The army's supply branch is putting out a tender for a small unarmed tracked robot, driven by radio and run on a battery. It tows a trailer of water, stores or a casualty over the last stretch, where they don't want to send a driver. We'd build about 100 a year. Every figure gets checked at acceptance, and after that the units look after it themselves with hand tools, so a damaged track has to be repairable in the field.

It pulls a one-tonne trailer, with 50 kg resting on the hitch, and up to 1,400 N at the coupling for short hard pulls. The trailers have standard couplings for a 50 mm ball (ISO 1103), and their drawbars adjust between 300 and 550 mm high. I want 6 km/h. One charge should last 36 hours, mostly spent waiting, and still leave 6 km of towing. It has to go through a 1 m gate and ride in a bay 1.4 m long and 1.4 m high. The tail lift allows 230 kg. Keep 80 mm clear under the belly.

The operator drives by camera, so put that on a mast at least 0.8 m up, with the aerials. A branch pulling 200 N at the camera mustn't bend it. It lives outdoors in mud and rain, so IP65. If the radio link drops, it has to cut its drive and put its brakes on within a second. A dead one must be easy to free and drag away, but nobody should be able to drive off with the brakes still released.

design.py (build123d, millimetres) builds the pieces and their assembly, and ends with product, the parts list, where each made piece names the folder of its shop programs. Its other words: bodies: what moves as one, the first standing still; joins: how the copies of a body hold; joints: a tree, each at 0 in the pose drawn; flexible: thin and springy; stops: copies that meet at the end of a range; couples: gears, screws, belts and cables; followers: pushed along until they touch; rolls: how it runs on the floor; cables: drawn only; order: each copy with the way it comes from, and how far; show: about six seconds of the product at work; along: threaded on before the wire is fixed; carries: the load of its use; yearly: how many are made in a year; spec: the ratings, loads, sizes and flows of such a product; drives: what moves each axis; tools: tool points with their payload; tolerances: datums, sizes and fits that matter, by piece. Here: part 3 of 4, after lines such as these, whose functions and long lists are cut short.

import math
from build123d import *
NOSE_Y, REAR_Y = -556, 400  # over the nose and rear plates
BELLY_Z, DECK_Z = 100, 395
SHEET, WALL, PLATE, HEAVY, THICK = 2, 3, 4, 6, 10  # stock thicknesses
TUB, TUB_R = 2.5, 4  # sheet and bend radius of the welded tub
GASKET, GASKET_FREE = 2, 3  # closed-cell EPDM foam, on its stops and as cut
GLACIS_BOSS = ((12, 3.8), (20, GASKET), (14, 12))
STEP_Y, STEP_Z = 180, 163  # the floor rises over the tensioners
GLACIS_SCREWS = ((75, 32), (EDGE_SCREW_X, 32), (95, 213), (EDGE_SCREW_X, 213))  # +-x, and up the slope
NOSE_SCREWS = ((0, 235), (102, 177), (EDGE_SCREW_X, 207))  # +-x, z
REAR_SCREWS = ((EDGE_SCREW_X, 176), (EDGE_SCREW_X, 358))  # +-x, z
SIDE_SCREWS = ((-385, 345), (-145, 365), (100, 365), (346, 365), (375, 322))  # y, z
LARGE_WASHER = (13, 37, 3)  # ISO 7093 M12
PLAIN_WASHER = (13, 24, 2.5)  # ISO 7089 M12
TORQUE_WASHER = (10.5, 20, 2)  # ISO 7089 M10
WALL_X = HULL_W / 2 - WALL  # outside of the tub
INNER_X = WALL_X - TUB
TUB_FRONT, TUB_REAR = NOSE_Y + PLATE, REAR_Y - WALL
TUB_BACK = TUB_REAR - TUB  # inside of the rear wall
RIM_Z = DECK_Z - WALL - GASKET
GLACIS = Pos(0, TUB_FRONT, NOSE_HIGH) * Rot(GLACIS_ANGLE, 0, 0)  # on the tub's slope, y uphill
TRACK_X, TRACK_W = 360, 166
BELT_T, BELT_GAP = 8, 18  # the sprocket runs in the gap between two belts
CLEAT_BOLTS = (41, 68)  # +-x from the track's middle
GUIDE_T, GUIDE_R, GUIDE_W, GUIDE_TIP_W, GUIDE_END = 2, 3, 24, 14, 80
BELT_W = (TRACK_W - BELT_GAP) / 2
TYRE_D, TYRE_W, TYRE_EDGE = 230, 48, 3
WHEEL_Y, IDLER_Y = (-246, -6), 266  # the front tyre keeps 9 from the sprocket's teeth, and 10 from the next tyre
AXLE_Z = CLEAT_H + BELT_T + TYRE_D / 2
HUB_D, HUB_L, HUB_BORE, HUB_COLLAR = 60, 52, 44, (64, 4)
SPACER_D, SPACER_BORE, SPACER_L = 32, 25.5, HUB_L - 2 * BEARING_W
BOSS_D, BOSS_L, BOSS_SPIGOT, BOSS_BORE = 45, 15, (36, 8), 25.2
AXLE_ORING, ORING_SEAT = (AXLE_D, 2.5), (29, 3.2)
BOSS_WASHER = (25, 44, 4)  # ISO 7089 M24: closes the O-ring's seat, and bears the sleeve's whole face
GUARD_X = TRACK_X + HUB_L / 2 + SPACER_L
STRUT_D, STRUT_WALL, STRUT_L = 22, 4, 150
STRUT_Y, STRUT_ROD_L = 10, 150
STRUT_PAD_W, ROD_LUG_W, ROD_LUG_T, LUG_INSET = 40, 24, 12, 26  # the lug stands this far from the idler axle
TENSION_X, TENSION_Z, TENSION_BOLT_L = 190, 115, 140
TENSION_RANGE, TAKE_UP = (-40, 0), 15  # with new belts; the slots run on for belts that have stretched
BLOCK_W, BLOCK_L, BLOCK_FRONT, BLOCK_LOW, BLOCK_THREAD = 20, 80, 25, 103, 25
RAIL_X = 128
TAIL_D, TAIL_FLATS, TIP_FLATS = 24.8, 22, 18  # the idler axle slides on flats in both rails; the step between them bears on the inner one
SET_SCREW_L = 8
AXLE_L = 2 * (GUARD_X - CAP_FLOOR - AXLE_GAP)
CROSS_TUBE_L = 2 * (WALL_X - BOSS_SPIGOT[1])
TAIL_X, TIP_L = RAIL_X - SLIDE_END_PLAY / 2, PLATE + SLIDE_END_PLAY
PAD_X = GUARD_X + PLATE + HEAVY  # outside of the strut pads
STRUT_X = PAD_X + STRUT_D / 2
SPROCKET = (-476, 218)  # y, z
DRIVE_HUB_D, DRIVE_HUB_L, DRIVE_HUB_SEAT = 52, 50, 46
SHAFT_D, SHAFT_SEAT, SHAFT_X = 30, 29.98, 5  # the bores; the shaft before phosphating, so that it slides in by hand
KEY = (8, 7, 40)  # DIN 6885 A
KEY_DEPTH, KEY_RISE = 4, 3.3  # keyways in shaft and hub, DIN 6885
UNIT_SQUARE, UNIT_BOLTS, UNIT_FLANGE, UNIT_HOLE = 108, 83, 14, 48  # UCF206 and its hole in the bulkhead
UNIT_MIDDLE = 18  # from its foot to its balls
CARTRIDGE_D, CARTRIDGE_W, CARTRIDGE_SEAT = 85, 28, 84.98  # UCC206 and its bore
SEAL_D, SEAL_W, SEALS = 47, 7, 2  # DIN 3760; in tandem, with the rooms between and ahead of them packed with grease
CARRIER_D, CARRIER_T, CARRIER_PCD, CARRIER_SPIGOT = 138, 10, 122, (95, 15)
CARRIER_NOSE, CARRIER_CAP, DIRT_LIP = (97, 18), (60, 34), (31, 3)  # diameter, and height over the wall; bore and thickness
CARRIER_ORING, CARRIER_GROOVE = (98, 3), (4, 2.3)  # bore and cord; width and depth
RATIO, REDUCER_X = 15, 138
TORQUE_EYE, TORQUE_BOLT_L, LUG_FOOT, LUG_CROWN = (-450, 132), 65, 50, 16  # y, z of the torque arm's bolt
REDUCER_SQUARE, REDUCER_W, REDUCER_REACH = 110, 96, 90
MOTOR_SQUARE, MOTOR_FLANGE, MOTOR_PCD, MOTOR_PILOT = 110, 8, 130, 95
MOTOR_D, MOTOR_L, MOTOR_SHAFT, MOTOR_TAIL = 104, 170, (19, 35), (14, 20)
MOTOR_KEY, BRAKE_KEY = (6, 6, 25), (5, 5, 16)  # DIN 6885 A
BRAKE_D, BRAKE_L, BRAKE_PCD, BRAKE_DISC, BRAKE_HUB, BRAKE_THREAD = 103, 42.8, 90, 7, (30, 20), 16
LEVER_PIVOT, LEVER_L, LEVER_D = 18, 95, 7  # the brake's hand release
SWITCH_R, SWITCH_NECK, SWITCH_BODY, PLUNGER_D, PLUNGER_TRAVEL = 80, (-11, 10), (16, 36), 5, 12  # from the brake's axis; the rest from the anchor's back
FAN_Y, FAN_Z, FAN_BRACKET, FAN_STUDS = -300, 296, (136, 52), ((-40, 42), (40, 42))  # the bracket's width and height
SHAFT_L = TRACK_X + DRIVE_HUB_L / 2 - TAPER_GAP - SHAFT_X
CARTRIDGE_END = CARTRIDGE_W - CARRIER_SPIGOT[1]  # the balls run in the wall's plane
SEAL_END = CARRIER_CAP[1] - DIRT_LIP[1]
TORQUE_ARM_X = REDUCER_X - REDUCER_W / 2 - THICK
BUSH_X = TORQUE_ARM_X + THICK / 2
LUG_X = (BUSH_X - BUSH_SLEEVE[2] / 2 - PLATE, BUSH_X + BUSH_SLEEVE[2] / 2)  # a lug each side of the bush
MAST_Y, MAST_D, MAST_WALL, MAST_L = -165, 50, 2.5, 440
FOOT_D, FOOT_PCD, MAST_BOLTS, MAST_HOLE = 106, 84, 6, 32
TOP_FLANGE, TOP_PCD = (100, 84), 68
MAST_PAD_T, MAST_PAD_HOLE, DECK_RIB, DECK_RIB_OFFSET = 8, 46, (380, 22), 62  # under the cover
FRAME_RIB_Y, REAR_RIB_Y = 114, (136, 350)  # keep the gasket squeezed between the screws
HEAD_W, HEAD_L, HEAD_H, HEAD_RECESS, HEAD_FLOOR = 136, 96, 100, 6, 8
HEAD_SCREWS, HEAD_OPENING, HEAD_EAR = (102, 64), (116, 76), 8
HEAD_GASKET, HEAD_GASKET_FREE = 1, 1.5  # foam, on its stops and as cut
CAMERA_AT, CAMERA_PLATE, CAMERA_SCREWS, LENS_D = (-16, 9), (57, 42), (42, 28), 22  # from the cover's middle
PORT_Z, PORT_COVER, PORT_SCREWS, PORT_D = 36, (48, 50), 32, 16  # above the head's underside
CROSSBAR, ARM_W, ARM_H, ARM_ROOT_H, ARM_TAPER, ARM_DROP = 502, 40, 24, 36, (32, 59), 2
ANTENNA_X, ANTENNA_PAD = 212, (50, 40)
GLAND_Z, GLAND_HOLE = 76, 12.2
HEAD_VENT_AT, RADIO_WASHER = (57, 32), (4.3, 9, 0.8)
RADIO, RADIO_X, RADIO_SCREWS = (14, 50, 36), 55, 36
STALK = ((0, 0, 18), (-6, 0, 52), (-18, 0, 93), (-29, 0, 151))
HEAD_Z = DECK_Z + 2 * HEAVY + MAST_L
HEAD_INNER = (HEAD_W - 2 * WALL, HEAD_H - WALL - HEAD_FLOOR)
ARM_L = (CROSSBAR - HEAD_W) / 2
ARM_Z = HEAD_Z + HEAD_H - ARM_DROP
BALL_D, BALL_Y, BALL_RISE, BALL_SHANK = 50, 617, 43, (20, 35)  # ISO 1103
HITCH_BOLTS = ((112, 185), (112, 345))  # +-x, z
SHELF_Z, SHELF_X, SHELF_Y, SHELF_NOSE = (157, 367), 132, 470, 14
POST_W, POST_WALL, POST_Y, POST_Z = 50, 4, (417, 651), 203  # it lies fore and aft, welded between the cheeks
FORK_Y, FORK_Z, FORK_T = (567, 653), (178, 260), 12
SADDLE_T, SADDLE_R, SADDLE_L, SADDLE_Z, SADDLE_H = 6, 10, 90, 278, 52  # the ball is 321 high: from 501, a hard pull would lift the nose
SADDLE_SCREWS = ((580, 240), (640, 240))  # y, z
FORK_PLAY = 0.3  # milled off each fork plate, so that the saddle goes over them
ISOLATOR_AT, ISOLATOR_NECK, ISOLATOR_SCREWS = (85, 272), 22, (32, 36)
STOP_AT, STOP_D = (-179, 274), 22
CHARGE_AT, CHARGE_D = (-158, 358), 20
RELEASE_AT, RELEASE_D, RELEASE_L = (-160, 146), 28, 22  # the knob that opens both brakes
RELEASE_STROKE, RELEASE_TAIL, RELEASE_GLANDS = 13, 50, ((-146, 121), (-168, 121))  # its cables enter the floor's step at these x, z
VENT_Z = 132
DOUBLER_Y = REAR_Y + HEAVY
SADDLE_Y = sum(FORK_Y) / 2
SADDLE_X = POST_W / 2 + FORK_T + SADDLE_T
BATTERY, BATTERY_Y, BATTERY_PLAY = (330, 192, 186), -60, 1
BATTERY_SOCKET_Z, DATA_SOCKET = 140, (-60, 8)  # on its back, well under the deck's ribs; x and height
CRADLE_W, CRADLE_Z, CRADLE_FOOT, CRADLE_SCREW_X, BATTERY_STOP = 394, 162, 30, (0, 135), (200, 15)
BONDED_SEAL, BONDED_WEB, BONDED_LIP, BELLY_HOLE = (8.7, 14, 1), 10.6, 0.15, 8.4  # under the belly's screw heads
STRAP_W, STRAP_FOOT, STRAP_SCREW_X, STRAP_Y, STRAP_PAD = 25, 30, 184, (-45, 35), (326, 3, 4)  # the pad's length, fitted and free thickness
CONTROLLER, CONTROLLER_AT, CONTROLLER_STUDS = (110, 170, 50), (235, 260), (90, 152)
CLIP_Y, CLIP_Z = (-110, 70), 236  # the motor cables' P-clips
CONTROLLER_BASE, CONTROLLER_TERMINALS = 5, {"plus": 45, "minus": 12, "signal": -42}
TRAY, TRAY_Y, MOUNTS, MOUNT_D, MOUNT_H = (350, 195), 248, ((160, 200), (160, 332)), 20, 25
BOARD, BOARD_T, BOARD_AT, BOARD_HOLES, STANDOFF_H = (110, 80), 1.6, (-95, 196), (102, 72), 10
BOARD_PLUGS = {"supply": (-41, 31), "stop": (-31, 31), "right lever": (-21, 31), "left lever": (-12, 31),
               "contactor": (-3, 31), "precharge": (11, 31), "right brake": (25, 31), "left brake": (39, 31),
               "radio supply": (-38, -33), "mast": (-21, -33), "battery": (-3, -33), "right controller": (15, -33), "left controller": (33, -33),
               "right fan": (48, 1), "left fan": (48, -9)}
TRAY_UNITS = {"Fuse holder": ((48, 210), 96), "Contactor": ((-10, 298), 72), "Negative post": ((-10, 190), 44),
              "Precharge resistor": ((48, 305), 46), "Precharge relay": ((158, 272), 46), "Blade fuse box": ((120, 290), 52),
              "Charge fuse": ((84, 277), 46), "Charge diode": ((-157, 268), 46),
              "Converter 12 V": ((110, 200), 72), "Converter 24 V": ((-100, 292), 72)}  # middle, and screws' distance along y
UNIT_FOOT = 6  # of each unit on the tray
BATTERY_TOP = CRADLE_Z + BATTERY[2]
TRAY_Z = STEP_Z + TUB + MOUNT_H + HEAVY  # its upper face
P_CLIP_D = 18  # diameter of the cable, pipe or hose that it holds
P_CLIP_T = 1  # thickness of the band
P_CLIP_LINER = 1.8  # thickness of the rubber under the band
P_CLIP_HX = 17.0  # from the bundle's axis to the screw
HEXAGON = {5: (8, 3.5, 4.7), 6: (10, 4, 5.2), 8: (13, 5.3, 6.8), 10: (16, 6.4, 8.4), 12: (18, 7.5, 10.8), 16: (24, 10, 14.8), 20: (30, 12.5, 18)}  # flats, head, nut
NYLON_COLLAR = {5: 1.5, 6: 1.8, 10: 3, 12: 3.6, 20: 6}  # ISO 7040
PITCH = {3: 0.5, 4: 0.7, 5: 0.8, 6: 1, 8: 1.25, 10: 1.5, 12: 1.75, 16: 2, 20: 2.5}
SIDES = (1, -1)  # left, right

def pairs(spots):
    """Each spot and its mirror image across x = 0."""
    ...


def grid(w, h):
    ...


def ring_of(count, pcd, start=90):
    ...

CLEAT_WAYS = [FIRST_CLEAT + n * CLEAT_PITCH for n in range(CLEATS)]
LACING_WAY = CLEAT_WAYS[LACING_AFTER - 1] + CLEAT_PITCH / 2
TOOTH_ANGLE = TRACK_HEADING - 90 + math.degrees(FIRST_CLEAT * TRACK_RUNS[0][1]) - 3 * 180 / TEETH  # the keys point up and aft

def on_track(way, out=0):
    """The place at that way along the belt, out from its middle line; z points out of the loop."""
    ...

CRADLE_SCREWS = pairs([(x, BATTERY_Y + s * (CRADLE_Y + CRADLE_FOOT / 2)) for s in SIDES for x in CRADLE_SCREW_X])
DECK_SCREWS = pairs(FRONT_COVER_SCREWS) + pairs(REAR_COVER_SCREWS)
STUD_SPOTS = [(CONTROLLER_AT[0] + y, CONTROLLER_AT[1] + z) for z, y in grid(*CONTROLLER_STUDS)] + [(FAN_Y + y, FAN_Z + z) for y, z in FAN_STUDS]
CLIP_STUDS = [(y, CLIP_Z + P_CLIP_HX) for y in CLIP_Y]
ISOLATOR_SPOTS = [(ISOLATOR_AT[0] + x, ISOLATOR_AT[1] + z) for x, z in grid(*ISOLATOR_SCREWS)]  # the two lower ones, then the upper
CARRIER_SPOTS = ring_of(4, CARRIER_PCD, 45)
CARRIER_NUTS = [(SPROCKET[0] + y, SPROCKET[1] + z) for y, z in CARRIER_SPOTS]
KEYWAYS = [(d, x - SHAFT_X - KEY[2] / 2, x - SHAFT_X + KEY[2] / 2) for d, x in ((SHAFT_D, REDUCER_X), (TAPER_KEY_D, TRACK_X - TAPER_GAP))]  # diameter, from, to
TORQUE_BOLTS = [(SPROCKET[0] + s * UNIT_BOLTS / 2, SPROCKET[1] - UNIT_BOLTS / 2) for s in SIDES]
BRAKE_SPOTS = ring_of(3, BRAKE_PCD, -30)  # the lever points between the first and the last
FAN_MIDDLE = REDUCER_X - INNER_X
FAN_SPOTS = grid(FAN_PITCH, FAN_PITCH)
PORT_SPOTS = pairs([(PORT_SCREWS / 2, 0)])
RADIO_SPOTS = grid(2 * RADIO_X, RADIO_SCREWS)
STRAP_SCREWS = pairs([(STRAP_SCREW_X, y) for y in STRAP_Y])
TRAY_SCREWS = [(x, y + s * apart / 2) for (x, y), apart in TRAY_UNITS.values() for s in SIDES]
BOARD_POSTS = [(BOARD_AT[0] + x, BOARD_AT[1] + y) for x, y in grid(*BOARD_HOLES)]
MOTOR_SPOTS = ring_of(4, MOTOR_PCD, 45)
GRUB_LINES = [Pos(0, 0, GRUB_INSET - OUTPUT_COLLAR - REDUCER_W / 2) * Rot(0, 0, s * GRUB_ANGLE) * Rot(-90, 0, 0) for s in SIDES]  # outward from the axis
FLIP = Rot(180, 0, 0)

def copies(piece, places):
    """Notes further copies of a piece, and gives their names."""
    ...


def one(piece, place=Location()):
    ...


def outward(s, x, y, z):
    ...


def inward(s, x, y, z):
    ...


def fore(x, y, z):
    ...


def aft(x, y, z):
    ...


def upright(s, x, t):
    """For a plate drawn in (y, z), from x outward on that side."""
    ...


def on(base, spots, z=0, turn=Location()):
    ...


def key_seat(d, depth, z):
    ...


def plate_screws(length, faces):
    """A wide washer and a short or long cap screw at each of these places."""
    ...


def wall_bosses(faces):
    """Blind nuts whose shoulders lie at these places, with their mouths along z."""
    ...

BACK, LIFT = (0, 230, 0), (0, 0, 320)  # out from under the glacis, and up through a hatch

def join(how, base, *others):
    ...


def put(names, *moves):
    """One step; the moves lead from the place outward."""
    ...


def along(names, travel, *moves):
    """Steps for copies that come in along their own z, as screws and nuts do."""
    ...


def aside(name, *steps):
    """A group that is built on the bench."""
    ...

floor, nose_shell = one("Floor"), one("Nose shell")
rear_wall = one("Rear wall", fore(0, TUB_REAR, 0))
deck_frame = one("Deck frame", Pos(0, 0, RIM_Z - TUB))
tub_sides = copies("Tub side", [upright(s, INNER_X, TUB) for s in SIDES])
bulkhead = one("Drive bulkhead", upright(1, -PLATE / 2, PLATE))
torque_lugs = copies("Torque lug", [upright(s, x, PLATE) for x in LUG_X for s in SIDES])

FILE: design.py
rails = copies("Slide rail", [upright(s, RAIL_X, PLATE) for s in SIDES]) + copies("Wall rail", [upright(s, INNER_X - HEAVY, HEAVY) for s in SIDES])
tension_pads = copies("Tension pad", [fore(s * TENSION_X, TUB_BACK, TENSION_Z) for s in SIDES])
glacis_nuts = copies("Glacis boss", on(GLACIS, pairs(GLACIS_SCREWS), GASKET + GLACIS_BOSS[0][1]))
nose_nuts = wall_bosses([fore(x, TUB_FRONT + TUB, z) for x, z in pairs(NOSE_SCREWS)])
rear_nuts = wall_bosses([aft(x, TUB_BACK, z) for x, z in pairs(REAR_SCREWS)])
hitch_bars = copies("Hitch bar", [aft(x, TUB_BACK, z) for x, z in pairs(HITCH_BOLTS)])

cover_bosses = copies("Cover boss", on(Pos(0, 0, RIM_Z + GASKET), DECK_SCREWS))
frame_rib = one("Deck rib", fore(0, FRAME_RIB_Y + WALL / 2, RIM_Z - TUB))
cross_tubes = copies("Cross tube", [outward(1, -CROSS_TUBE_L / 2, y, AXLE_Z) for y in WHEEL_Y])
axle_webs = copies("Axle web", [fore(0, y + TUB / 2, BELLY_Z + TUB) for y in WHEEL_Y])
floor_studs = copies("M6 stud", on(Pos(0, 0, STEP_Z), pairs(MOUNTS)))
join("press", floor, *floor_studs)
join("weld", floor, nose_shell, rear_wall, *rails, *hitch_bars[:2], *axle_webs)
join("weld", nose_shell, bulkhead, *torque_lugs, deck_frame, *glacis_nuts, *nose_nuts)
join("weld", rear_wall, deck_frame, *rails, *rear_nuts, *tension_pads, *hitch_bars)
join("weld", deck_frame, *cover_bosses, *hitch_bars[2:], frame_rib)

bench = aside("nose", put(nose_shell), along(glacis_nuts, 20), along(nose_nuts, -15, (500, 0, 0)))
bench += aside("rear", put(rear_wall), put(rear_nuts + tension_pads + hitch_bars, (0, -20, 0)))
bench += aside("frame", put(deck_frame), put([*cover_bosses, frame_rib], (0, 0, -30)))
# Each web is stitch welded to its tube on a mandrel, and then to the floor; its ends are welded right round to walls and bosses.
members, walls = [], []
for n, (cross_tube, axle_web) in enumerate(zip(cross_tubes, axle_webs), 1):
    join("weld", cross_tube, axle_web)
    bench += aside(f"cross member {n}", put(cross_tube), put(axle_web, (0, 0, -30)))
    members += put(f"@cross member {n}", (0, 0, 100))
for s, tub_side, doubler in zip(SIDES, tub_sides, rails[2:]):
    nuts = wall_bosses([outward(s, INNER_X, y, z) for y, z in (*SIDE_SCREWS, *CARRIER_NUTS)])
    bosses = copies("Axle boss", [outward(s, WALL_X, y, AXLE_Z) for y in WHEEL_Y])
    studs = copies("Clinch stud", [inward(s, WALL_X, y, z) for y, z in STUD_SPOTS]) + copies("M6 stud", [inward(s, WALL_X, y, z) for y, z in CLIP_STUDS])
    for boss, cross_tube, axle_web in zip(bosses, cross_tubes, axle_webs):
        join("weld", boss, cross_tube, axle_web)
    join("weld", tub_side, *nuts, *bosses, doubler, floor, nose_shell, rear_wall, deck_frame, *axle_webs)
    join("press", tub_side, *studs)
    bench += aside(f"wall {s}", put(tub_side), along(nuts, -30), along(bosses, 30), along(studs, -30))
    walls += put(f"@wall {s}", (60 * s, 0, 0))
ORDER = bench + aside("tub", put(floor), along(floor_studs, -100), put("@nose", (0, -200, 0)), put([bulkhead, *torque_lugs], (0, 250, 60)), put(rails, (0, 0, -80)),
                      put("@rear", (0, 60, 0)), members, walls, put("@frame", (0, 0, 40))) + put("@tub")

# ---------------------------------------------------------------- battery cradle and axles
cradle = one("Battery cradle", Pos(0, BATTERY_Y, BELLY_Z + TUB))
cradle_nuts = copies("Weld nut", on(Pos(0, BATTERY_Y, CRADLE_Z - SHEET), STRAP_SCREWS, 0, FLIP))
battery_stops = copies("Battery stop", [face(0, BATTERY_Y + way * (BATTERY[1] / 2 + BATTERY_PLAY), CRADLE_Z) for face, way in ((fore, -1), (aft, 1))])
foot_nuts = copies("Weld nut", on(Pos(0, 0, BELLY_Z + TUB + SHEET), CRADLE_SCREWS))
join("weld", cradle, *cradle_nuts, *foot_nuts, *battery_stops)
step_fittings = [one("Vent", aft(0, STEP_Y, VENT_Z)), *copies("Cable gland", [aft(x, STEP_Y, z) for x, z in RELEASE_GLANDS])]
step_nuts = copies("M12 panel nut", [fore(x, STEP_Y - TUB, z) for x, z in ((0, VENT_Z), *RELEASE_GLANDS)])
axles = copies("Axle", [outward(1, 0, y, AXLE_Z) for y in WHEEL_Y])
ORDER += along(step_fittings, 20, (0, 0, -60)) + along(step_nuts, 20, LIFT) + along(axles, AXLE_L)

# ---------------------------------------------------------------- the drive shafts' inner bearings, back to back
# Each shaft runs in two self-aligning bearings only: the inner one locates it, and its reducer hangs on it.
UNIT_PLACE = {s: outward(s, PLATE / 2, *SPROCKET) * Rot(0, 0, 90 * s) for s in SIDES}
UNIT = {s: [one(piece, place) for piece in ("Flange bearing housing", "Flange bearing ring")] for s, place in UNIT_PLACE.items()}
for s in SIDES:
    ORDER += along(UNIT[s], 20, BACK, LIFT)
for s, piece in zip(SIDES, ("Flange bearing bolt", "Flange bearing nut")):
    ORDER += along(copies(piece, on(UNIT_PLACE[s], grid(UNIT_BOLTS, UNIT_BOLTS), UNIT_FLANGE)), 80, BACK, LIFT)

# ---------------------------------------------------------------- each side: drive, wheels, tensioner and track
BODIES, JOINTS, COUPLES, DRIVES, STOPS, ROLLS_ON, TRACKS, BRAKES, LEVERS = {"hull": [floor]}, [], [], [], [], [], [], [], {}
MOTOR_PLACE = {s: outward(s, REDUCER_X, SPROCKET[0] + REDUCER_REACH, SPROCKET[1]) * Rot(90, 0, 0) for s in SIDES}
BRAKE_PLACE = {s: MOTOR_PLACE[s] * Pos(0, 0, -MOTOR_L) * Rot(0, 180, 120 * s) for s in SIDES}  # the levers point up and outward
SWITCH_PLACE = {s: BRAKE_PLACE[s] * Pos(0, -SWITCH_R, BRAKE_L + WALL) for s in SIDES}
RATED_TORQUE, PEAK_TORQUE, SPROCKET_RPM = 65, 130, 200


def hinge(name, base, at, axis=(1, 0, 0), **more):
    JOINTS.append({"name": name, "type": "hinge", "on": base, "moves": name, "at": list(at), "axis": list(axis), **more})


for s, hand, wall_rail in zip(SIDES, ("left", "right"), rails[2:]):
    out = Vector(s, 0, 0)
    drive, rotor, carriage = f"{hand} sprocket", f"{hand} rotor", f"{hand} tensioner"

    # reducer, shaft, and the carrier that slides over the shaft with its bearing and seals
    shaft_line = outward(s, 0, *SPROCKET)
    spun = Pos(0, *SPROCKET) * Rot(TOOTH_ANGLE, 0, 0) * Rot(0, 90 * s, 0)
    reducer, reducer_out = one("Reducer housing", shaft_line * Pos(0, 0, REDUCER_X)), one("Reducer output", spun * Pos(0, 0, REDUCER_X))
    reducer_in = one("Reducer input", MOTOR_PLACE[s])
    grubs = copies("Set screw, thread lock", [spun * Pos(0, 0, REDUCER_X) * line * Pos(0, 0, SHAFT_SEAT / 2 + SET_SCREW_L) for line in GRUB_LINES])
    arm, arm_bolts = one("Torque arm", upright(s, TORQUE_ARM_X, THICK)), copies("Torque arm bolt, thread lock", [inward(s, TORQUE_ARM_X, *spot) for spot in TORQUE_BOLTS])
    bush = [one(piece, outward(s, BUSH_X, *TORQUE_EYE)) for piece in ("Torque bush shell", "Torque bush", "Torque bush sleeve")]
    fork = [outward(s, LUG_X[1] + PLATE, *TORQUE_EYE), inward(s, LUG_X[0], *TORQUE_EYE)]
    fork_washers = copies("Torque washer", fork)
    fork_bolt, fork_nut = (one(piece, face * Pos(0, 0, TORQUE_WASHER[2])) for piece, face in zip(("Torque bolt", "Torque nut"), fork))
    shaft = one("Drive shaft", spun * Pos(0, 0, SHAFT_X))
    keys = copies("Shaft key", [spun * key_seat(d, KEY_DEPTH, SHAFT_X + end - KEY[2] / 2) for d, _, end in KEYWAYS])
    wall = shaft_line * Pos(0, 0, WALL_X)
    carrier, seals = one("Seal carrier", wall), copies("Shaft seal", [wall * Pos(0, 0, SEAL_END - (k + 1) * SEAL_W) for k in range(SEALS)])
    v_ring = one("V-ring", wall * Pos(0, 0, CARRIER_CAP[1]))
    cartridge = [one(piece, wall * Pos(0, 0, CARTRIDGE_END - CARTRIDGE_W / 2 + UNIT_MIDDLE) * FLIP) for piece in ("Cartridge housing", "Cartridge ring")]
    wall_ring = one("Carrier O-ring", wall * Pos(0, 0, CARRIER_GROOVE[1] / 2))
    join("press", arm, bush[0])
    join("press", carrier, *seals, cartridge[0])
    join("press", shaft, *keys, v_ring)
    ORDER += aside(f"{hand} torque arm", put(arm), put(bush, (40, 0, 0)))
    ORDER += aside(f"{hand} reducer", put([reducer, reducer_out, reducer_in]), put(f"@{hand} torque arm", out * -40), along(arm_bolts, 30))
    ORDER += put(f"@{hand} reducer", (0, 140, 0), (0, 0, 55), (0, 90, 0), LIFT)
    ORDER += aside(f"{hand} shaft", put(shaft), along(keys[0], 30)) + put(f"@{hand} shaft", out * SHAFT_L)
    ORDER += aside(f"{hand} seal", put(carrier), *[along(seal, -50) for seal in seals], along(cartridge, 45), along(wall_ring, -25)) + put(f"@{hand} seal", out * 170)
    ORDER += along(copies("Carrier screw, thread lock", on(wall, CARRIER_SPOTS, CARRIER_T)), 40) + along(v_ring, 110)
    # the bolt clamps the bush's sleeve in the fork, and then the grub screws fix the reducer where it stands on the shaft
    ORDER += along(fork_washers, 10, (0, 160, 0), LIFT) + along(fork_bolt, TORQUE_BOLT_L + 2, (0, 110, 0), (0, 0, 55), (0, 60, 0), LIFT)
    ORDER += along(fork_nut, 20, (0, 160, 0), LIFT) + along(grubs, 15, (0, 0, 20), (-25 * s, 180, 0), LIFT)

    # motor; its brake and fan follow once the battery's cradle is in
    motor, brake = MOTOR_PLACE[s], BRAKE_PLACE[s]
    stator, motor_rotor = one("Motor stator", motor), one("Motor rotor", motor)
    motor_key = one("Motor key", motor * key_seat(MOTOR_SHAFT[0], 3.5, 7 + MOTOR_KEY[2] / 2))
    brake_key = one("Brake key", motor * key_seat(MOTOR_TAIL[0], 3, -MOTOR_L - 2 - BRAKE_KEY[2] / 2))
    brake_body, brake_rotor = one("Brake body", brake), one("Brake rotor", motor * Pos(0, 0, -MOTOR_L) * Rot(0, 180, 0))
    seat = SWITCH_PLACE[s]
    switch, plunger = one("Lever switch", seat), one("Lever switch plunger", seat)
    switch_nuts = copies("M12 panel nut", [seat, seat * Pos(0, 0, -WALL) * FLIP])
    LEVERS[hand] = (one("Brake lever", brake), brake, switch, plunger)
    brake_screws = copies("Brake screw, thread lock", on(brake, BRAKE_SPOTS[::2], BRAKE_L + WALL) + on(brake, BRAKE_SPOTS[1:2], BRAKE_L))
    join("press", motor_rotor, motor_key, brake_key)
    ORDER += aside(f"{hand} motor", put([stator, motor_rotor]), along([motor_key, brake_key], 60))
    ORDER += put(f"@{hand} motor", (0, 115, 0), out * -25, LIFT)
    ORDER += along(copies("Motor screw, thread lock", on(motor, MOTOR_SPOTS, -MOTOR_FLANGE, FLIP)), 260)
    BRAKES += along([brake_body, brake_rotor, LEVERS[hand][0]], 25, (0, 0, 30), out * -30, LIFT)
    BRAKES += aside(f"{hand} anchor", put([switch, plunger]), along(switch_nuts[0], -40), along(one("Cable anchor", brake * Pos(0, 0, BRAKE_L)), -40), along(switch_nuts[1], 40))
    BRAKES += put(f"@{hand} anchor", (0, 30, 0), out * -35, LIFT)
    BRAKES += along(brake_screws[2], 60, (0, 0, 40), out * -35, LIFT) + along(brake_screws[:2], 60, out * -25, LIFT)
    shelf = Pos(s * INNER_X, FAN_Y, FAN_Z) * Rot(0, 0, 90 - 90 * s)
    fan = shelf * Pos(FAN_MIDDLE, 0, WALL)
    BRAKES += aside(f"{hand} fan", put(one("Fan bracket", shelf)), along([one("Fan frame", fan), one("Fan rotor", fan)], 60), along(copies("Fan screw", on(fan, FAN_SPOTS, -WALL, FLIP)), 20))
    BRAKES += put(f"@{hand} fan", out * -50, (0, 0, 25), (0, 70, 0), LIFT)
    BRAKES += along(copies("Fan bracket nut", [inward(s, INNER_X - WALL, FAN_Y + y, FAN_Z + z) for y, z in FAN_STUDS]), 80, (0, 70, 0), LIFT)

    # sprocket
    middle = spun * Pos(0, 0, TRACK_X)
    drive_hub, plate = one("Sprocket hub", middle * Pos(0, 0, -DRIVE_HUB_L / 2)), one("Sprocket plate", middle * Pos(0, 0, -THICK / 2))
    rings = copies("Sprocket ring", [middle * turn * Pos(0, 0, THICK / 2) for turn in (Location(), FLIP)])
    end_cap = one("Sprocket cap", middle * Pos(0, 0, DRIVE_HUB_L / 2))
    end_screw = one("Axle screw, thread lock", middle * Pos(0, 0, DRIVE_HUB_L / 2 + THICK))
    join("weld", plate, drive_hub, *rings)
    ORDER += aside(drive, put(drive_hub), along(plate, 40), along(rings, 40))
    ORDER += along(keys[1], 30) + put(f"@{drive}", out * 70) + along(end_cap, 20) + along(end_screw, 50)
    BODIES[drive] = [shaft, *keys, UNIT[s][1], cartridge[1], reducer_out, *grubs, v_ring, drive_hub, plate, *rings, end_cap, end_screw]
    BODIES[rotor] = [motor_rotor, motor_key, brake_key, brake_rotor, reducer_in]
    hinge(drive, "hull", middle.position)
    hinge(rotor, "hull", motor.position, (0, 1, 0))
    COUPLES.append({"follows": rotor, "drive": drive, "ratio": RATIO * s, "between": [reducer_in, reducer_out], "unit": True})
    DRIVES.append({"joint": drive, "by": [stator, motor_rotor], "rated": RATED_TORQUE, "peak": PEAK_TORQUE, "speed": 6 * SPROCKET_RPM, "brake": True})

    # axle ends and the idler's slide
    orings = copies("Axle O-ring", [outward(s, WALL_X + BOSS_L - ORING_SEAT[1] / 2, y, AXLE_Z) for y in WHEEL_Y])
    boss_washers = copies("Boss washer", [outward(s, WALL_X + BOSS_L, y, AXLE_Z) for y in WHEEL_Y])
    sleeves = copies("Axle sleeve", [outward(s, WALL_X + BOSS_L + BOSS_WASHER[2], y, AXLE_Z) for y in WHEEL_Y])
    block = one("Tension block", Pos(s * TENSION_X, IDLER_Y, AXLE_Z))
    set_screw = one("Set screw, thread lock", Pos(s * TENSION_X, IDLER_Y, AXLE_Z - TAIL_FLATS / 2 - SET_SCREW_L) * FLIP)
    idler_axle = one("Idler axle", outward(s, TAIL_X, IDLER_Y, AXLE_Z))
    tail_washer = one("Large washer", inward(s, TAIL_X, IDLER_Y, AXLE_Z))
    tail_screw = one("Tail screw, thread lock", inward(s, TAIL_X - LARGE_WASHER[2], IDLER_Y, AXLE_Z))
    bolt_washer = one("Plain washer", aft(s * TENSION_X, TUB_REAR, TENSION_Z))
    tension_bolt = one("Tension bolt", aft(s * TENSION_X, TUB_REAR + PLAIN_WASHER[2], TENSION_Z))
    keeper = one("Tension bolt nut", fore(s * TENSION_X, TUB_BACK - HEAVY, TENSION_Z))  # slackened to set the bolt, then run tight to lock it
    ORDER += along(orings, 170) + along(boss_washers, 170) + along(sleeves, 170) + put(block, (0, 0, -80))
    ORDER += along(idler_axle, 140) + along(set_screw, 40) + along(tail_washer, 10, (0, 0, -80)) + along(tail_screw, 40, (0, 0, -80)) + put(keeper, (0, 0, -40))
    ORDER += along(bolt_washer, 20) + along(tension_bolt, TENSION_BOLT_L + 10)
    BODIES[carriage] = [idler_axle, block, set_screw, tail_washer, tail_screw]

    # wheels: each is welded, tyred and given its bearings on the bench
    belts = [one(name, Pos(s * TRACK_X, 0, 0)) for name in ("Left belt", "Right belt")]
    for name, y in zip(("front wheel", "middle wheel", "idler"), (*WHEEL_Y, IDLER_Y)):
        wheel, place = f"{hand} {name}", outward(s, TRACK_X, y, AXLE_Z)
        hub, web, rim, tyre = one("Wheel hub", place), one("Wheel web", place * Pos(0, 0, -PLATE / 2)), one("Wheel rim", place * Pos(0, 0, -TYRE_W / 2)), one("Tyre", place)
        seats = [place * turn * Pos(0, 0, SPACER_L / 2) for turn in (Location(), FLIP)]
        outer, inner = copies("Bearing outer ring", seats), copies("Bearing inner ring", seats)
        spacers = [one("Bearing spacer", place * Pos(0, 0, -SPACER_L / 2)), one("Axle cap", place * Pos(0, 0, HUB_L / 2))]
        join("weld", web, hub, rim)
        join("overmould", rim, tyre)
        join("press", hub, *outer)
        ORDER += aside(wheel, put(hub), along(web, 40), along(rim, 60), along(tyre, 60), along([outer[1], inner[1]], 25), along(spacers[0], 50), along([outer[0], inner[0]], 25))
        ORDER += put(f"@{wheel}", out * 90) + along(spacers[1], 40)
        BODIES[wheel] = [hub, web, rim, tyre, *outer]
        if name == "idler":
            BODIES[carriage] += inner + spacers
        hinge(wheel, carriage if name == "idler" else "hull", place.position)
        COUPLES.append({"follows": wheel, "drive": drive, "between": [tyre, rings[s < 0]], "belt": belts[0]})
        ROLLS_ON.append([wheel, tyre])

    # guards, and the strut that tensions the idler's outer end
    guard = one("Wheel guard", upright(s, GUARD_X, PLATE) * Pos(WHEEL_Y[1], AXLE_Z))
    idler_guard = one("Idler guard", upright(s, GUARD_X, PLATE) * Pos(IDLER_Y, AXLE_Z))
    strut_line = Pos(s * STRUT_X, 0, AXLE_Z) * Rot(-90, 0, 0) * Rot(0, 0, 90 - 90 * s)
    pads = copies("Strut pad", [outward(s, GUARD_X + PLATE, y, AXLE_Z) * Rot(0, 0, turn) for y, turn in ((WHEEL_Y[1], 0), (IDLER_Y, 180))])
    lug_front = IDLER_Y - LUG_INSET - ROD_LUG_T / 2
    strut_tube = one("Strut tube", strut_line * Pos(0, 0, STRUT_Y))
    rod_lug = one("Rod lug", strut_line * Pos(0, 0, lug_front))
    rod = one("Strut rod", strut_line * Pos(0, 0, lug_front + ROD_LUG_T))
    lock_nut = one("Rod nut", strut_line * Pos(0, 0, lug_front - HEXAGON[12][2]))
    strut_nut = one("Strut nut", strut_line * Pos(0, 0, STRUT_Y + STRUT_L))
    guard_screws = copies("Axle screw, thread lock", [outward(s, x, y, AXLE_Z) for x, y in zip((GUARD_X + PLATE, PAD_X, PAD_X), (*WHEEL_Y, IDLER_Y))])
    join("weld", pads[0], guard, strut_tube)
    join("weld", pads[1], idler_guard, rod_lug)
    ORDER += aside(f"{hand} guard", put(guard), along(pads[0], 20), put(strut_tube, out * 30)) + put(f"@{hand} guard", out * 30)
    ORDER += aside(f"{hand} idler guard", put(idler_guard), along(pads[1], 20), put(rod_lug, out * 20), along(rod, -20), along(lock_nut, -STRUT_ROD_L), along(strut_nut, -STRUT_ROD_L))
    ORDER += put(f"@{hand} idler guard", (0, 120, 0)) + along(guard_screws, 45)
    BODIES[carriage] += [idler_guard, pads[1], rod_lug, rod, lock_nut, guard_screws[2]]
    screw, nut, lock = f"{hand} tension bolt", f"{hand} strut nut", f"{hand} bolt lock"
    BODIES[screw], BODIES[nut], BODIES[lock] = [tension_bolt], [strut_nut], [keeper]
    lock_travel = 360 * (TUB_BACK - HEAVY - HEXAGON[12][2] - NYLON_COLLAR[12] - IDLER_Y - BLOCK_L + BLOCK_FRONT) / PITCH[12]
    turns = [360 * end / PITCH[12] for end in TENSION_RANGE]
    backed_off = 360 * (lug_front - 2 * HEXAGON[12][2] - NYLON_COLLAR[12] - STRUT_Y - STRUT_L) / PITCH[12]
    JOINTS.insert(0, {"name": carriage, "type": "slide", "on": "hull", "moves": carriage, "at": [s * TENSION_X, IDLER_Y, AXLE_Z], "axis": [0, 1, 0],
                      "range": list(TENSION_RANGE), "after": {nut: backed_off, lock: 120}})
    hinge(screw, "hull", (s * TENSION_X, TUB_REAR, TENSION_Z), (0, -1, 0), range=turns, after={nut: backed_off, lock: 120}, holds_by=[keeper, tension_pads[s < 0]])
    JOINTS.append({"name": lock, "type": "screw", "on": screw, "moves": lock, "at": [s * TENSION_X, TUB_BACK - HEAVY, TENSION_Z], "axis": [0, -1, 0],
                   "pitch": PITCH[12], "range": [0, lock_travel]})
    JOINTS.append({"name": nut, "type": "screw", "on": carriage, "moves": nut, "at": [s * STRUT_X, STRUT_Y + STRUT_L, AXLE_Z], "axis": [0, 1, 0],
                   "pitch": PITCH[12], "range": [0, backed_off]})
    COUPLES.append({"follows": carriage, "drive": screw, "ratio": PITCH[12] / 360, "between": [block, tension_bolt]})
    STOPS += [{"joint": carriage, "at": end, "between": pair} for end, pair in zip(TENSION_RANGE, ([idler_axle, wall_rail], [tyre, belts[0]]))]
    STOPS += [{"joint": nut, "at": backed_off, "between": [strut_nut, lock_nut]}, {"joint": lock, "at": lock_travel, "between": [keeper, block]}]

    # the track is bolted up on a pitch jig, wrapped round the wheels and laced
    jig = put(belts)
    for way in CLEAT_WAYS:
        back = Pos(s * TRACK_X, 0, 0) * on_track(way, BELT_T / 2)
        cleat = one("Cleat", back)
        bolts = copies("Cleat bolt", on(back, pairs([(x, 0) for x in CLEAT_BOLTS]), WALL))
        jig += along(cleat, 25) + along(bolts, 35)
        for end in SIDES:
            under = back * Rot(0, 0, 90 - 90 * end) * Pos(0, 0, -BELT_T)
            guide = one("Track guide", under)
            nuts = copies("Cleat nut", on(under, [(x, 0) for x in CLEAT_BOLTS], -GUIDE_T, FLIP))
            jig += along(guide, -18, (end * 80, 0, 0)) + along(nuts, 13, (end * 80, 0, 0))
    TRACKS += aside(f"{hand} track", jig)
    for end, belt in zip(SIDES, belts):
        lacing = one("Belt lacing", Pos(s * TRACK_X + end * (BELT_GAP + BELT_W) / 2, 0, 0) * on_track(LACING_WAY))
        join("crimp", belt, lacing)
        TRACKS[-1]["steps"] += put(lacing, (end * 90, 0, 0))

# ---------------------------------------------------------------- outer plates
for s in SIDES:
    washers, screws = plate_screws("Short", [outward(s, WALL_X + SHEET, y, z) for y, z in SIDE_SCREWS])
    ORDER += put(one("Side plate", upright(s, WALL_X, SHEET)), (0, 0, 220)) + along(washers, 20) + along(screws, 40)
washers, screws = plate_screws("Long", [fore(x, NOSE_Y, z) for x, z in pairs(NOSE_SCREWS)])
ORDER += along(one("Nose plate", fore(0, TUB_FRONT, 0)), 30) + along(washers, 20) + along(screws, 40)
washers, screws = plate_screws("Long", [aft(x, REAR_Y, z) for x, z in pairs(REAR_SCREWS)])
ORDER += put(one("Rear plate", fore(0, REAR_Y, 0)), (0, 40, 0)) + along(washers, 20) + along(screws, 40)

# The knob pulls both brake levers by Bowden cables and locks, so that a robot without power can be pushed or towed.
# Each lever forces its switch open before the brake lets go: the robot can't be armed until both are back.
RELEASE_PLACE = aft(RELEASE_AT[0], REAR_Y, RELEASE_AT[1])
release_sleeve, release_knob = one("Release sleeve", RELEASE_PLACE), one("Release knob", RELEASE_PLACE)
ORDER += along([release_sleeve, release_knob], 60) + along(one("Panel nut", fore(RELEASE_AT[0], TUB_BACK - HEAVY, RELEASE_AT[1])), 45, (0, 0, -80))
BODIES["brake release"] = [release_knob]
JOINTS.append({"name": "brake release", "type": "slide", "on": "hull", "moves": "brake release", "at": list(RELEASE_PLACE.position), "axis": [0, 1, 0],
               "range": [0, RELEASE_STROKE], "holds_by": [release_knob, release_sleeve]})
STOPS += [{"joint": "brake release", "at": end, "between": [release_knob, release_sleeve]} for end in (0, RELEASE_STROKE)]
FOLLOWERS = []
for hand, (lever, brake, switch, plunger) in LEVERS.items():
    BODIES[f"{hand} brake lever"] = [lever]
    hinge(f"{hand} brake lever", "hull", (brake * Pos(0, 0, LEVER_PIVOT)).position, -Plane(brake).x_dir, range=[0, math.degrees(RELEASE_STROKE / LEVER_L)])
    COUPLES.append({"follows": f"{hand} brake lever", "drive": "brake release", "ratio": math.degrees(1 / LEVER_L), "cable": True})
    name = f"{hand} lever switch"
    BODIES[name] = [plunger]
    JOINTS.append({"name": name, "type": "slide", "on": "hull", "moves": name, "at": list((brake * Pos(0, -SWITCH_R, BRAKE_L)).position), "axis": [0, 1, 0], "range": [0, PLUNGER_TRAVEL]})
    FOLLOWERS.append({"joint": name, "between": [plunger, lever], "toward": -1})
    STOPS.append({"joint": name, "at": PLUNGER_TRAVEL, "between": [plunger, switch]})

ORDER += TRACKS + [{"put": ["@left track", "@right track"], "in_place": "wound"}]

# ---------------------------------------------------------------- hitch
doubler, post = one("Hitch doubler", fore(0, DOUBLER_Y, 0)), one("Hitch post", aft(0, POST_Y[0], POST_Z))
cheeks = copies("Hitch cheek", [upright(s, POST_W / 2, PLATE) for s in SIDES])
forks = copies("Fork plate", [upright(s, POST_W / 2, FORK_T - FORK_PLAY) for s in SIDES])
join("weld", post, *cheeks, *forks)
bracket, shelves = put(post), []
for s, cheek, prong in zip(SIDES, cheeks, forks):
    pair = copies("Hitch shelf", [Pos(s * (POST_W / 2 + PLATE), DOUBLER_Y, z + HEAVY * (s < 0)) * Rot(0, 90 - 90 * s, 0) for z in SHELF_Z])
    join("weld", cheek, doubler, *pair)
    join("weld", doubler, *pair)
    bracket += put([cheek, prong], (30 * s, 0, 0))
    shelves += put(pair, (30 * s, 80, 0))
saddle, ball = one("Ball saddle", Pos(0, SADDLE_Y, SADDLE_Z)), one("Tow ball", Pos(0, BALL_Y, SADDLE_Z))
ball_nut = one("Ball nut", Pos(0, BALL_Y, SADDLE_Z - SADDLE_T) * FLIP)
ORDER += aside("bracket", bracket, along(doubler, 30), shelves) + put("@bracket", (0, 40, 0))
ORDER += along(copies("Hitch bolt, thread lock", [aft(x, DOUBLER_Y, z) for x, z in pairs(HITCH_BOLTS)]), 80)
ORDER += aside("ball", put(saddle), along(ball, 40), along(ball_nut, 60)) + put("@ball", (0, 0, 60))
ORDER += along(copies("Saddle bolt, thread lock", [outward(s, SADDLE_X, y, z) for s in SIDES for y, z in SADDLE_SCREWS]), 30)

# ---------------------------------------------------------------- electrics
CONTROLLER_PLACE = {s: inward(s, INNER_X, *CONTROLLER_AT) for s in SIDES}
ORDER += aside("cradle", put(cradle), along(cradle_nuts + foot_nuts, 80), put(battery_stops, (0, 0, 20)))
ORDER += put("@cradle", (0, 0, 20), (0, 27, 0), (0, 0, 165), (0, -87, 0), LIFT)
for seat in on(Pos(0, 0, BELLY_Z), CRADLE_SCREWS, 0, FLIP):
    ORDER += along([one("Bonded seal ring", seat), one("Bonded seal lip", seat)], 20) + along(one("Belly screw, thread lock", seat * Pos(0, 0, BONDED_SEAL[2])), 30)
ORDER += BRAKES
for s in SIDES:
    ORDER += along(one("Motor controller", CONTROLLER_PLACE[s]), 50, LIFT)
    ORDER += along(copies("Controller nut", on(CONTROLLER_PLACE[s], grid(*CONTROLLER_STUDS), CONTROLLER_BASE)), 80, LIFT)
    clips = [inward(s, INNER_X, y, CLIP_Z) * Rot(0, 0, 90 - 90 * s) for y in CLIP_Y]
    for clip in clips:
        ORDER += along([one("P-clip band", clip), one("P-clip liner", clip)], 80, (0, -40, 0), LIFT)
        ORDER += along(one("M6 lock nut", clip * Pos(P_CLIP_HX, 0, 2 * P_CLIP_T + 0.2) * Rot(0, 0, 30)), 80, (0, -40, 0), LIFT)
tray_top = Pos(0, 0, TRAY_Z)
tray, tray_units = one("Electrics tray", tray_top * Pos(0, 0, -HEAVY)), [one(name, tray_top * Pos(*at)) for name, (at, _) in TRAY_UNITS.items()]
BOARD_PLACE = tray_top * Pos(*BOARD_AT, STANDOFF_H)
ORDER += along(copies("Rubber mount", on(Pos(0, 0, STEP_Z + TUB), pairs(MOUNTS))), 260)
ORDER += aside("tray", put(tray), along(tray_units, 30), along(copies("Unit screw, thread lock", on(tray_top, TRAY_SCREWS, UNIT_FOOT)), 90),
               along(copies("Standoff", on(tray_top, BOARD_POSTS)), 90), along(one("Logic board", BOARD_PLACE), 90),
               along(copies("Board screw", on(BOARD_PLACE, grid(*BOARD_HOLES), BOARD_T)), 90)) + put("@tray", LIFT)
ORDER += along(copies("M6 bolt, thread lock", on(tray_top, pairs(MOUNTS))), 240)
ISOLATOR_PLACE = aft(ISOLATOR_AT[0], TUB_BACK, ISOLATOR_AT[1])
isolator, isolator_key = one("Isolator", ISOLATOR_PLACE), one("Isolator key", ISOLATOR_PLACE)

ORDER += put(isolator, (0, -65, 0), LIFT) + along(copies("Lower isolator screw, thread lock", [aft(x, REAR_Y, z) for x, z in ISOLATOR_SPOTS[:2]]), 90)
ORDER += put(one("Switch plate", fore(0, DOUBLER_Y + SHEET, 0)), (0, 20, 0), (120, 0, 0))
ORDER += along(copies("Isolator screw, thread lock", [aft(x, DOUBLER_Y + SHEET, z) for x, z in ISOLATOR_SPOTS[2:]]), 90) + along(isolator_key, 90)
BODIES["isolator key"] = [isolator_key]
hinge("isolator key", "hull", ISOLATOR_PLACE.position, (0, -1, 0), range=[0, 90], holds_by=[isolator_key, isolator])
for fitting, (x, z) in (("Stop button", STOP_AT), ("Charge socket", CHARGE_AT)):
    ORDER += along(one(fitting, aft(x, TUB_REAR, z)), 60) + along(one(f"{fitting} nut", fore(x, TUB_BACK, z)), 50, LIFT)
ORDER += along(one("Charge cap", aft(CHARGE_AT[0], TUB_REAR, CHARGE_AT[1])), 30)
battery = one("Battery", Pos(0, BATTERY_Y, CRADLE_Z))
PLUG_PLACE = aft(0, BATTERY_Y + BATTERY[1] / 2, CRADLE_Z + BATTERY_SOCKET_Z)
battery_plug = one("Battery plug", PLUG_PLACE)
join("press", battery, battery_plug)  # held by its sprung contacts
ORDER += along(battery, 260)
for k, y in enumerate(STRAP_Y):
    strap = one("Battery strap", Pos(0, BATTERY_Y + y, CRADLE_Z))
    pad = one("Strap pad", Pos(0, BATTERY_Y + y, BATTERY_TOP + STRAP_PAD[1] - STRAP_PAD[2]))
    join("glue", strap, pad)
    ORDER += aside(f"strap {k}", put(strap), along(pad, -220)) + put(f"@strap {k}", LIFT)
ORDER += along(copies("Cover screw, thread lock", on(Pos(0, BATTERY_Y, CRADLE_Z + SHEET), STRAP_SCREWS)), 260) + along(battery_plug, 120, LIFT)

# ---------------------------------------------------------------- mast and head
FOOT, HEAD = Pos(0, MAST_Y, DECK_Z), Pos(0, MAST_Y, HEAD_Z)
foot, mast, flange = one("Mast foot", FOOT), one("Mast tube", FOOT * Pos(0, 0, HEAVY)), one("Mast flange", HEAD * Pos(0, 0, -HEAVY))
join("weld", mast, foot, flange)
weldment = put(mast) + along(foot, -20) + along(flange, 20)
for piece, base, seat in (("Foot gusset", foot, FOOT * Pos(0, 0, HEAVY)), ("Top gusset", flange, HEAD * FLIP * Pos(0, 0, HEAVY))):
    for k in range(MAST_BOLTS):
        spoke = seat * Rot(0, 0, 360 * k / MAST_BOLTS)
        gusset = one(piece, spoke * fore(MAST_D / 2, PLATE / 2, 0))
        join("weld", gusset, mast, base)
        weldment += put(gusset, Plane(spoke).x_dir * 50)

hood, head_floor = one("Head hood", HEAD), one("Head floor", HEAD)
head_middle = HEAD_FLOOR + HEAD_INNER[1] / 2
frame_y = HEAD_L / 2 - SHEET - HEAD_GASKET - HEAVY
FRONT_FACE, BACK_FACE = HEAD * fore(0, HEAD_RECESS - frame_y, head_middle), HEAD * aft(0, frame_y, head_middle)
frames = copies("Head frame", [FRONT_FACE, BACK_FACE])
join("weld", hood, head_floor, *frames)
join("weld", head_floor, *frames)
shell, fittings = put(hood) + along(head_floor, -20) + along(frames, 30), []
ANTENNA_PLACE = {s: Pos(s * ANTENNA_X, MAST_Y, ARM_Z + WALL) for s in SIDES}
for s, radio, antenna in zip(SIDES, ("Video transmitter", "Control radio"), ("Video antenna", "Control antenna")):
    root = Pos(s * HEAD_W / 2, MAST_Y, ARM_Z) * Rot(0, 0, 90 - 90 * s)
    arm, pad = one("Crossbar arm", root), one("Antenna pad", ANTENNA_PLACE[s] * Pos(0, 0, -WALL))
    cap = one("Arm cap", root * Pos(ARM_L - SHEET, 0, -(ARM_H + SHEET) / 2) * Plane.YZ.location)
    join("weld", arm, hood, cap, pad)
    shell += put(arm, (30 * s, 0, 0)) + along(cap, 20) + along(pad, 20)
    gland, gland_nut = (one(piece, face(s, x, MAST_Y, HEAD_Z + GLAND_Z)) for piece, face, x in
                        (("Cable gland", outward, HEAD_W / 2), ("M12 panel nut", inward, HEAD_INNER[0] / 2)))
    port = outward(s, HEAD_W / 2, MAST_Y, HEAD_Z + PORT_Z) * Rot(0, 0, 90)
    port_gasket = one("Port gasket", port)
    join("glue", hood, port_gasket)
    aerial = [one(antenna, ANTENNA_PLACE[s])]
    if s > 0:
        stalk = Edge.make_spline([Vector(p) for p in STALK])
        aerial.append(one("Antenna cap", ANTENNA_PLACE[s] * Plane(stalk @ 1, z_dir=stalk % 1).location))
    fittings += along(gland, 12, (0, 0, -60)) + along(gland_nut, 30, (0, -120, 0))
    fittings += put(one(radio, HEAD * Pos(s * RADIO_X, 0, HEAD_FLOOR)), (0, 0, 11), (-30 * s, 0, 0), (0, -120, 0))
    fittings += along(port_gasket, 20) + along(copies("Head stop washer", on(port, PORT_SPOTS)), 20) + along(one("Port cover", port * Pos(0, 0, HEAD_GASKET)), 20)
    fittings += along(copies("Port screw, thread lock", on(port, PORT_SPOTS, HEAD_GASKET + SHEET)), 20) + put(aerial, (0, 0, 40))
    fittings += along(one("Panel nut", ANTENNA_PLACE[s] * Pos(0, 0, -WALL - SHEET) * FLIP), 40)
fittings += along(copies("Sealing washer", on(HEAD, RADIO_SPOTS, 0, FLIP)), 20) + along(copies("Radio screw, thread lock", on(HEAD, RADIO_SPOTS, -RADIO_WASHER[2], FLIP)), 30)
fittings += along(one("Satellite antenna", HEAD * Pos(0, 0, HEAD_H)), 30)
fittings += along(one("Panel nut", HEAD * Pos(0, 0, HEAD_H - WALL) * FLIP), 25, (0, -120, 0))
fittings += along([one("Head vent", HEAD * Pos(*HEAD_VENT_AT) * FLIP), one("Mast socket", HEAD * FLIP)], 30)
CAMERA_PLACE = FRONT_FACE * Pos(*CAMERA_AT, HEAVY + HEAD_GASKET)
covers = [one(name, face * Pos(0, 0, HEAVY + HEAD_GASKET)) for name, face in (("Head front", FRONT_FACE), ("Head back", BACK_FACE))]
ORDER += aside("camera", put(covers[0]), along([one("Camera", CAMERA_PLACE), one("Camera lens", CAMERA_PLACE)], -30),
               along(one("Camera plate", CAMERA_PLACE * Pos(0, 0, SHEET)), 20),
               along(copies("Long M4 screw, thread lock", on(CAMERA_PLACE, grid(*CAMERA_SCREWS), SHEET + PLATE)), 20))
MAST_STOP_PLACE = BACK_FACE * Pos(0, 0, HEAVY + HEAD_GASKET + SHEET)
ORDER += aside("stop cover", put(covers[1]), along(one("Mast stop button", MAST_STOP_PLACE), 50),
               along(one("Stop button nut", MAST_STOP_PLACE * Pos(0, 0, -SHEET) * FLIP), 35))
for frame, face in zip(frames, (FRONT_FACE, BACK_FACE)):
    gasket = one("Head gasket", face * Pos(0, 0, HEAVY))
    join("glue", frame, gasket)
    fittings += along(gasket, 20) + along(copies("Head stop washer", on(face, grid(*HEAD_SCREWS), HEAVY)), 20)
fittings += put("@camera", (0, -50, 0)) + put("@stop cover", (0, 50, 0))
fittings += along(copies("Head screw, thread lock", [place for face in (FRONT_FACE, BACK_FACE) for place in on(face, grid(*HEAD_SCREWS), HEAVY + HEAD_GASKET + SHEET)]), 25)
fittings += along(one("Mast plug", HEAD * FLIP * Pos(0, 0, 4)), 30)  # the lead has slack for this, with the head held over the mast
ORDER += aside("head shell", shell) + aside("head", put("@head shell"), fittings) + aside("mast", weldment)

# ---------------------------------------------------------------- covers, closed last
cover_low = Pos(0, 0, DECK_Z - WALL)
front_cover, mast_pad = one("Front cover", cover_low), one("Mast pad", cover_low * Pos(0, MAST_Y, -MAST_PAD_T))
deck_ribs = copies("Deck rib", [cover_low * fore(0, MAST_Y + s * DECK_RIB_OFFSET + WALL / 2, 0) for s in SIDES])
rear_cover, rear_ribs = one("Rear cover", cover_low), copies("Deck rib", [cover_low * fore(0, y + WALL / 2, 0) for y in REAR_RIB_Y])
glacis_gasket, deck_gasket = one("Glacis gasket", GLACIS), one("Deck gasket", Pos(0, 0, RIM_Z))
stringers = copies("Cover stringer", [cover_low * upright(s, FOOT_D / 2, WALL) for s in SIDES])
join("weld", front_cover, mast_pad, *deck_ribs, *stringers)  # the pad all round, outside and in its hole
join("weld", mast_pad, *deck_ribs, *stringers)
mast_nuts = wall_bosses(on(cover_low * Pos(0, MAST_Y), ring_of(MAST_BOLTS, FOOT_PCD), -MAST_PAD_T))
join("weld", mast_pad, *mast_nuts)
join("weld", rear_cover, *rear_ribs)
join("glue", nose_shell, glacis_gasket)  # all gaskets are self-adhesive
join("glue", deck_frame, deck_gasket)
ORDER += aside("rear cover", put(rear_cover), put(rear_ribs, (0, 0, -40)))
ORDER += aside("front cover", put(front_cover), put(mast_pad, (0, 0, -40)), put(deck_ribs, (0, 0, -40)), put(stringers, (0, 0, -40)), along(mast_nuts, -40))
washers, screws = plate_screws("Short", on(GLACIS, pairs(GLACIS_SCREWS), GASKET + PLATE))
ORDER += along(glacis_gasket, 30) + along(one("Glacis plate", GLACIS * Pos(0, 0, GASKET)), 30) + along(washers, 20) + along(screws, 40)
ORDER += along(deck_gasket, 30)
ORDER += aside("mast cover", put("@front cover"), along(one("Mast socket", FOOT), 30), along(one("Panel nut", FOOT * Pos(0, 0, -WALL) * FLIP), 40),
               along(one("Mast plug", FOOT * Pos(0, 0, 4)), 30), put("@mast", (0, 0, 70)),
               *[along(one("Mast bolt, thread lock", FOOT * Pos(x, y, HEAVY)), 60, (2 * x, 2 * y, 0)) for x, y in ring_of(MAST_BOLTS, FOOT_PCD)],
               put("@head", (0, 0, 60)), *[along(one("M6 bolt, thread lock", HEAD * Pos(x, y, -HEAVY) * FLIP), 60, (3 * x, 3 * y, 0)) for x, y in ring_of(MAST_BOLTS, TOP_PCD)])
ORDER += put("@mast cover", (0, 0, 60)) + put("@rear cover", (0, 0, 30), (0, -30, 0), (0, 0, 130))
ORDER += along(copies("Cover screw, thread lock", on(Pos(0, 0, DECK_Z), DECK_SCREWS)), 30)


# ---------------------------------------------------------------- cables
RED, BLACK, ORANGE, SIGNAL = "red plastic", "black plastic", "orange plastic", "grey plastic"
CABLES = []


def cable(d, finish, *corners, ends=("hull", "hull"), bend=3.3):
    """A cable that runs straight from corner to corner, and bends at a radius of that many diameters."""
    spots = [Vector(corner) for corner in corners]
    ways = [(b - a).normalized() for a, b in zip(spots, spots[1:])]
    through = [(spots[0], ways[0])]
    for spot, before, after in zip(spots[1:], ways, ways[1:]):
        reach = bend * d * math.tan(math.radians(before.get_angle(after)) / 2)
        through += [(spot - before * reach, before), (spot + after * reach, after)]
    through.append((spots[-1], ways[-1]))
    bodies = [ends[0], *["hull"] * (len(through) - 2), ends[1]]
    CABLES.append({"d": d, "finish": finish, "through": [[body, list(spot), list(way)] for body, (spot, way) in zip(bodies, through)]})


def terminal(unit, x, y, height, level):
    """Corners of a lead that leaves a unit on the tray upward, to that level."""
    spot = Vector(*TRAY_UNITS[unit][0], TRAY_Z) + Vector(x, y, height)
    return [spot, Vector(spot.X, spot.Y, level)]


def plug(name, level):
    """Corners of a lead that leaves the logic board upward, to that level."""
    spot = (BOARD_PLACE * Pos(*BOARD_PLUGS[name], BOARD_T)).position
    return [spot, Vector(spot.X, spot.Y, level)]


def controller(s, pole):
    """Corners of a lead that leaves a controller inboard."""
    return [(CONTROLLER_PLACE[s] * Pos(0, CONTROLLER_TERMINALS[pole], CONTROLLER[2] + out)).position for out in (8, 45)]


def run(d, finish, start, *corners, to):
    cable(d, finish, *start, *corners, *reversed(to))


# traction supply, 16 mm2
PLUG_Y, PLUG_Z = BATTERY_Y + BATTERY[1] / 2 + 40, CRADLE_Z + BATTERY_SOCKET_Z
ISOLATOR_STUDS = [[(ISOLATOR_PLACE * Pos(s * 11, 0, -depth)).position for depth in (64, 97)] for s in SIDES]
run(8, RED, [(10, PLUG_Y, PLUG_Z), (10, 110, PLUG_Z)], to=terminal("Fuse holder", 0, -28, 34, PLUG_Z))
run(8, RED, terminal("Fuse holder", 0, 28, 34, ISOLATOR_AT[1]), to=ISOLATOR_STUDS[0])
run(8, RED, ISOLATOR_STUDS[1], ISOLATOR_STUDS[1][1] + Vector(0, 0, 60), to=terminal("Contactor", 13, 0, 80, ISOLATOR_AT[1] + 60))
run(8, RED, terminal("Contactor", -13, 0, 80, 360), controller(1, "plus")[1] + Vector(0, 0, 100), to=controller(1, "plus"))
run(8, RED, [(-27, 298, 270), (-70, 298, 270)], to=controller(-1, "plus"))
run(8, BLACK, [(-10, PLUG_Y, PLUG_Z)], to=terminal("Negative post", 0, 0, 76, PLUG_Z))
run(8, BLACK, [(-6, 191, 264)], to=controller(1, "minus"))
run(8, BLACK, [(-12, 193.5, 264), (-50, 247, 262)], to=controller(-1, "minus"))

run(8, RED, [(100, 338, ISOLATOR_AT[1]), (128, 338, ISOLATOR_AT[1])], to=terminal("Blade fuse box", 8, -6, 28, ISOLATOR_AT[1]))

# charging, fused where it leaves the traction supply
run(6, BLACK, [(CHARGE_AT[0], TUB_REAR - 24, CHARGE_AT[1]), (CHARGE_AT[0], 312, CHARGE_AT[1]), (CHARGE_AT[0], 312, 212)], to=[(CHARGE_AT[0], 284, 212)])
run(4, RED, terminal("Charge diode", 0, -2, 24, 290), (40, 262, 290), to=terminal("Charge fuse", 5, 10, 24, 290))
run(4, BLACK, terminal("Charge diode", 0, -11, 24, 254), (-140, 182, 254), (-40, 182, 254), to=[(-14, 190, 256)])
run(6, RED, terminal("Charge fuse", 0, -2, 24, 252), to=terminal("Fuse holder", 10, 28, 34, 252))

# precharge, converters and the stop circuit
run(3, RED, terminal("Blade fuse box", -8, 10, 28, 250), to=terminal("Precharge relay", 0, 10, 24, 250))
run(3, RED, terminal("Precharge relay", 0, -10, 24, 236), (100, 252, 236), (68, 262, 236), to=terminal("Precharge resistor", 0, 10, 18, 236))
run(3, RED, terminal("Precharge resistor", 0, -11, 18, 230), (30, 258, 235), to=[(-23, 294, 270), (-23, 260, 270)])
run(3.5, SIGNAL, terminal("Precharge relay", 6, 0, 24, 312), to=plug("precharge", 312))
run(3, RED, terminal("Blade fuse box", 0, -12, 28, 242), to=terminal("Converter 12 V", 0, 22, 32, 242))
run(3, RED, terminal("Blade fuse box", 9, 12, 28, 242), (129, 338, 242), (-100, 338, 242), to=terminal("Converter 24 V", 0, 22, 32, 242))
run(3, BLACK, [(-10, 186, 262), (-10, 170, 262)], to=terminal("Converter 12 V", 0, -22, 32, 256))
run(3, BLACK, [(-10, 194, 256), (-10, 240, 256), (-60, 268, 250)], to=terminal("Converter 24 V", 0, 0, 32, 250))
run(4, SIGNAL, terminal("Converter 24 V", 0, -22, 32, 244), to=plug("supply", 244))
run(3.5, SIGNAL, [(90, 171, 212), (90, 135, 212), (-133, 135, 240)], to=plug("radio supply", 240))
run(4, SIGNAL, [(STOP_AT[0] + 5.5, TUB_REAR - 37, STOP_AT[1]), (STOP_AT[0] + 5.5, 338, STOP_AT[1]), (STOP_AT[0] + 5.5, 296, 305), (-135, 275, 305)], to=plug("stop", 305))
run(3.5, SIGNAL, [(-10, 270, 215), (-10, 248, 215), (-45, 243, 236), (-80, 243, 236)], to=plug("contactor", 236))
DATA_Y = BATTERY_Y + BATTERY[1] / 2 + DATA_SOCKET[1]
run(4, SIGNAL, [(DATA_SOCKET[0], DATA_Y, PLUG_Z), (DATA_SOCKET[0], 100, PLUG_Z)], to=plug("battery", PLUG_Z))

# drives
BRAKE_Y, BOX_Y = SPROCKET[0] + REDUCER_REACH + MOTOR_L + 31, SPROCKET[0] + REDUCER_REACH + MOTOR_L - 10


def clipped(s, inboard, up):
    """Corners of a lead that runs forward through both clips, that far off their middle."""
    return [(s * (INNER_X - P_CLIP_T - P_CLIP_LINER - P_CLIP_D / 2 - inboard), y, CLIP_Z + up) for y in (CLIP_Y[1] + 22, CLIP_Y[0] - 22)]
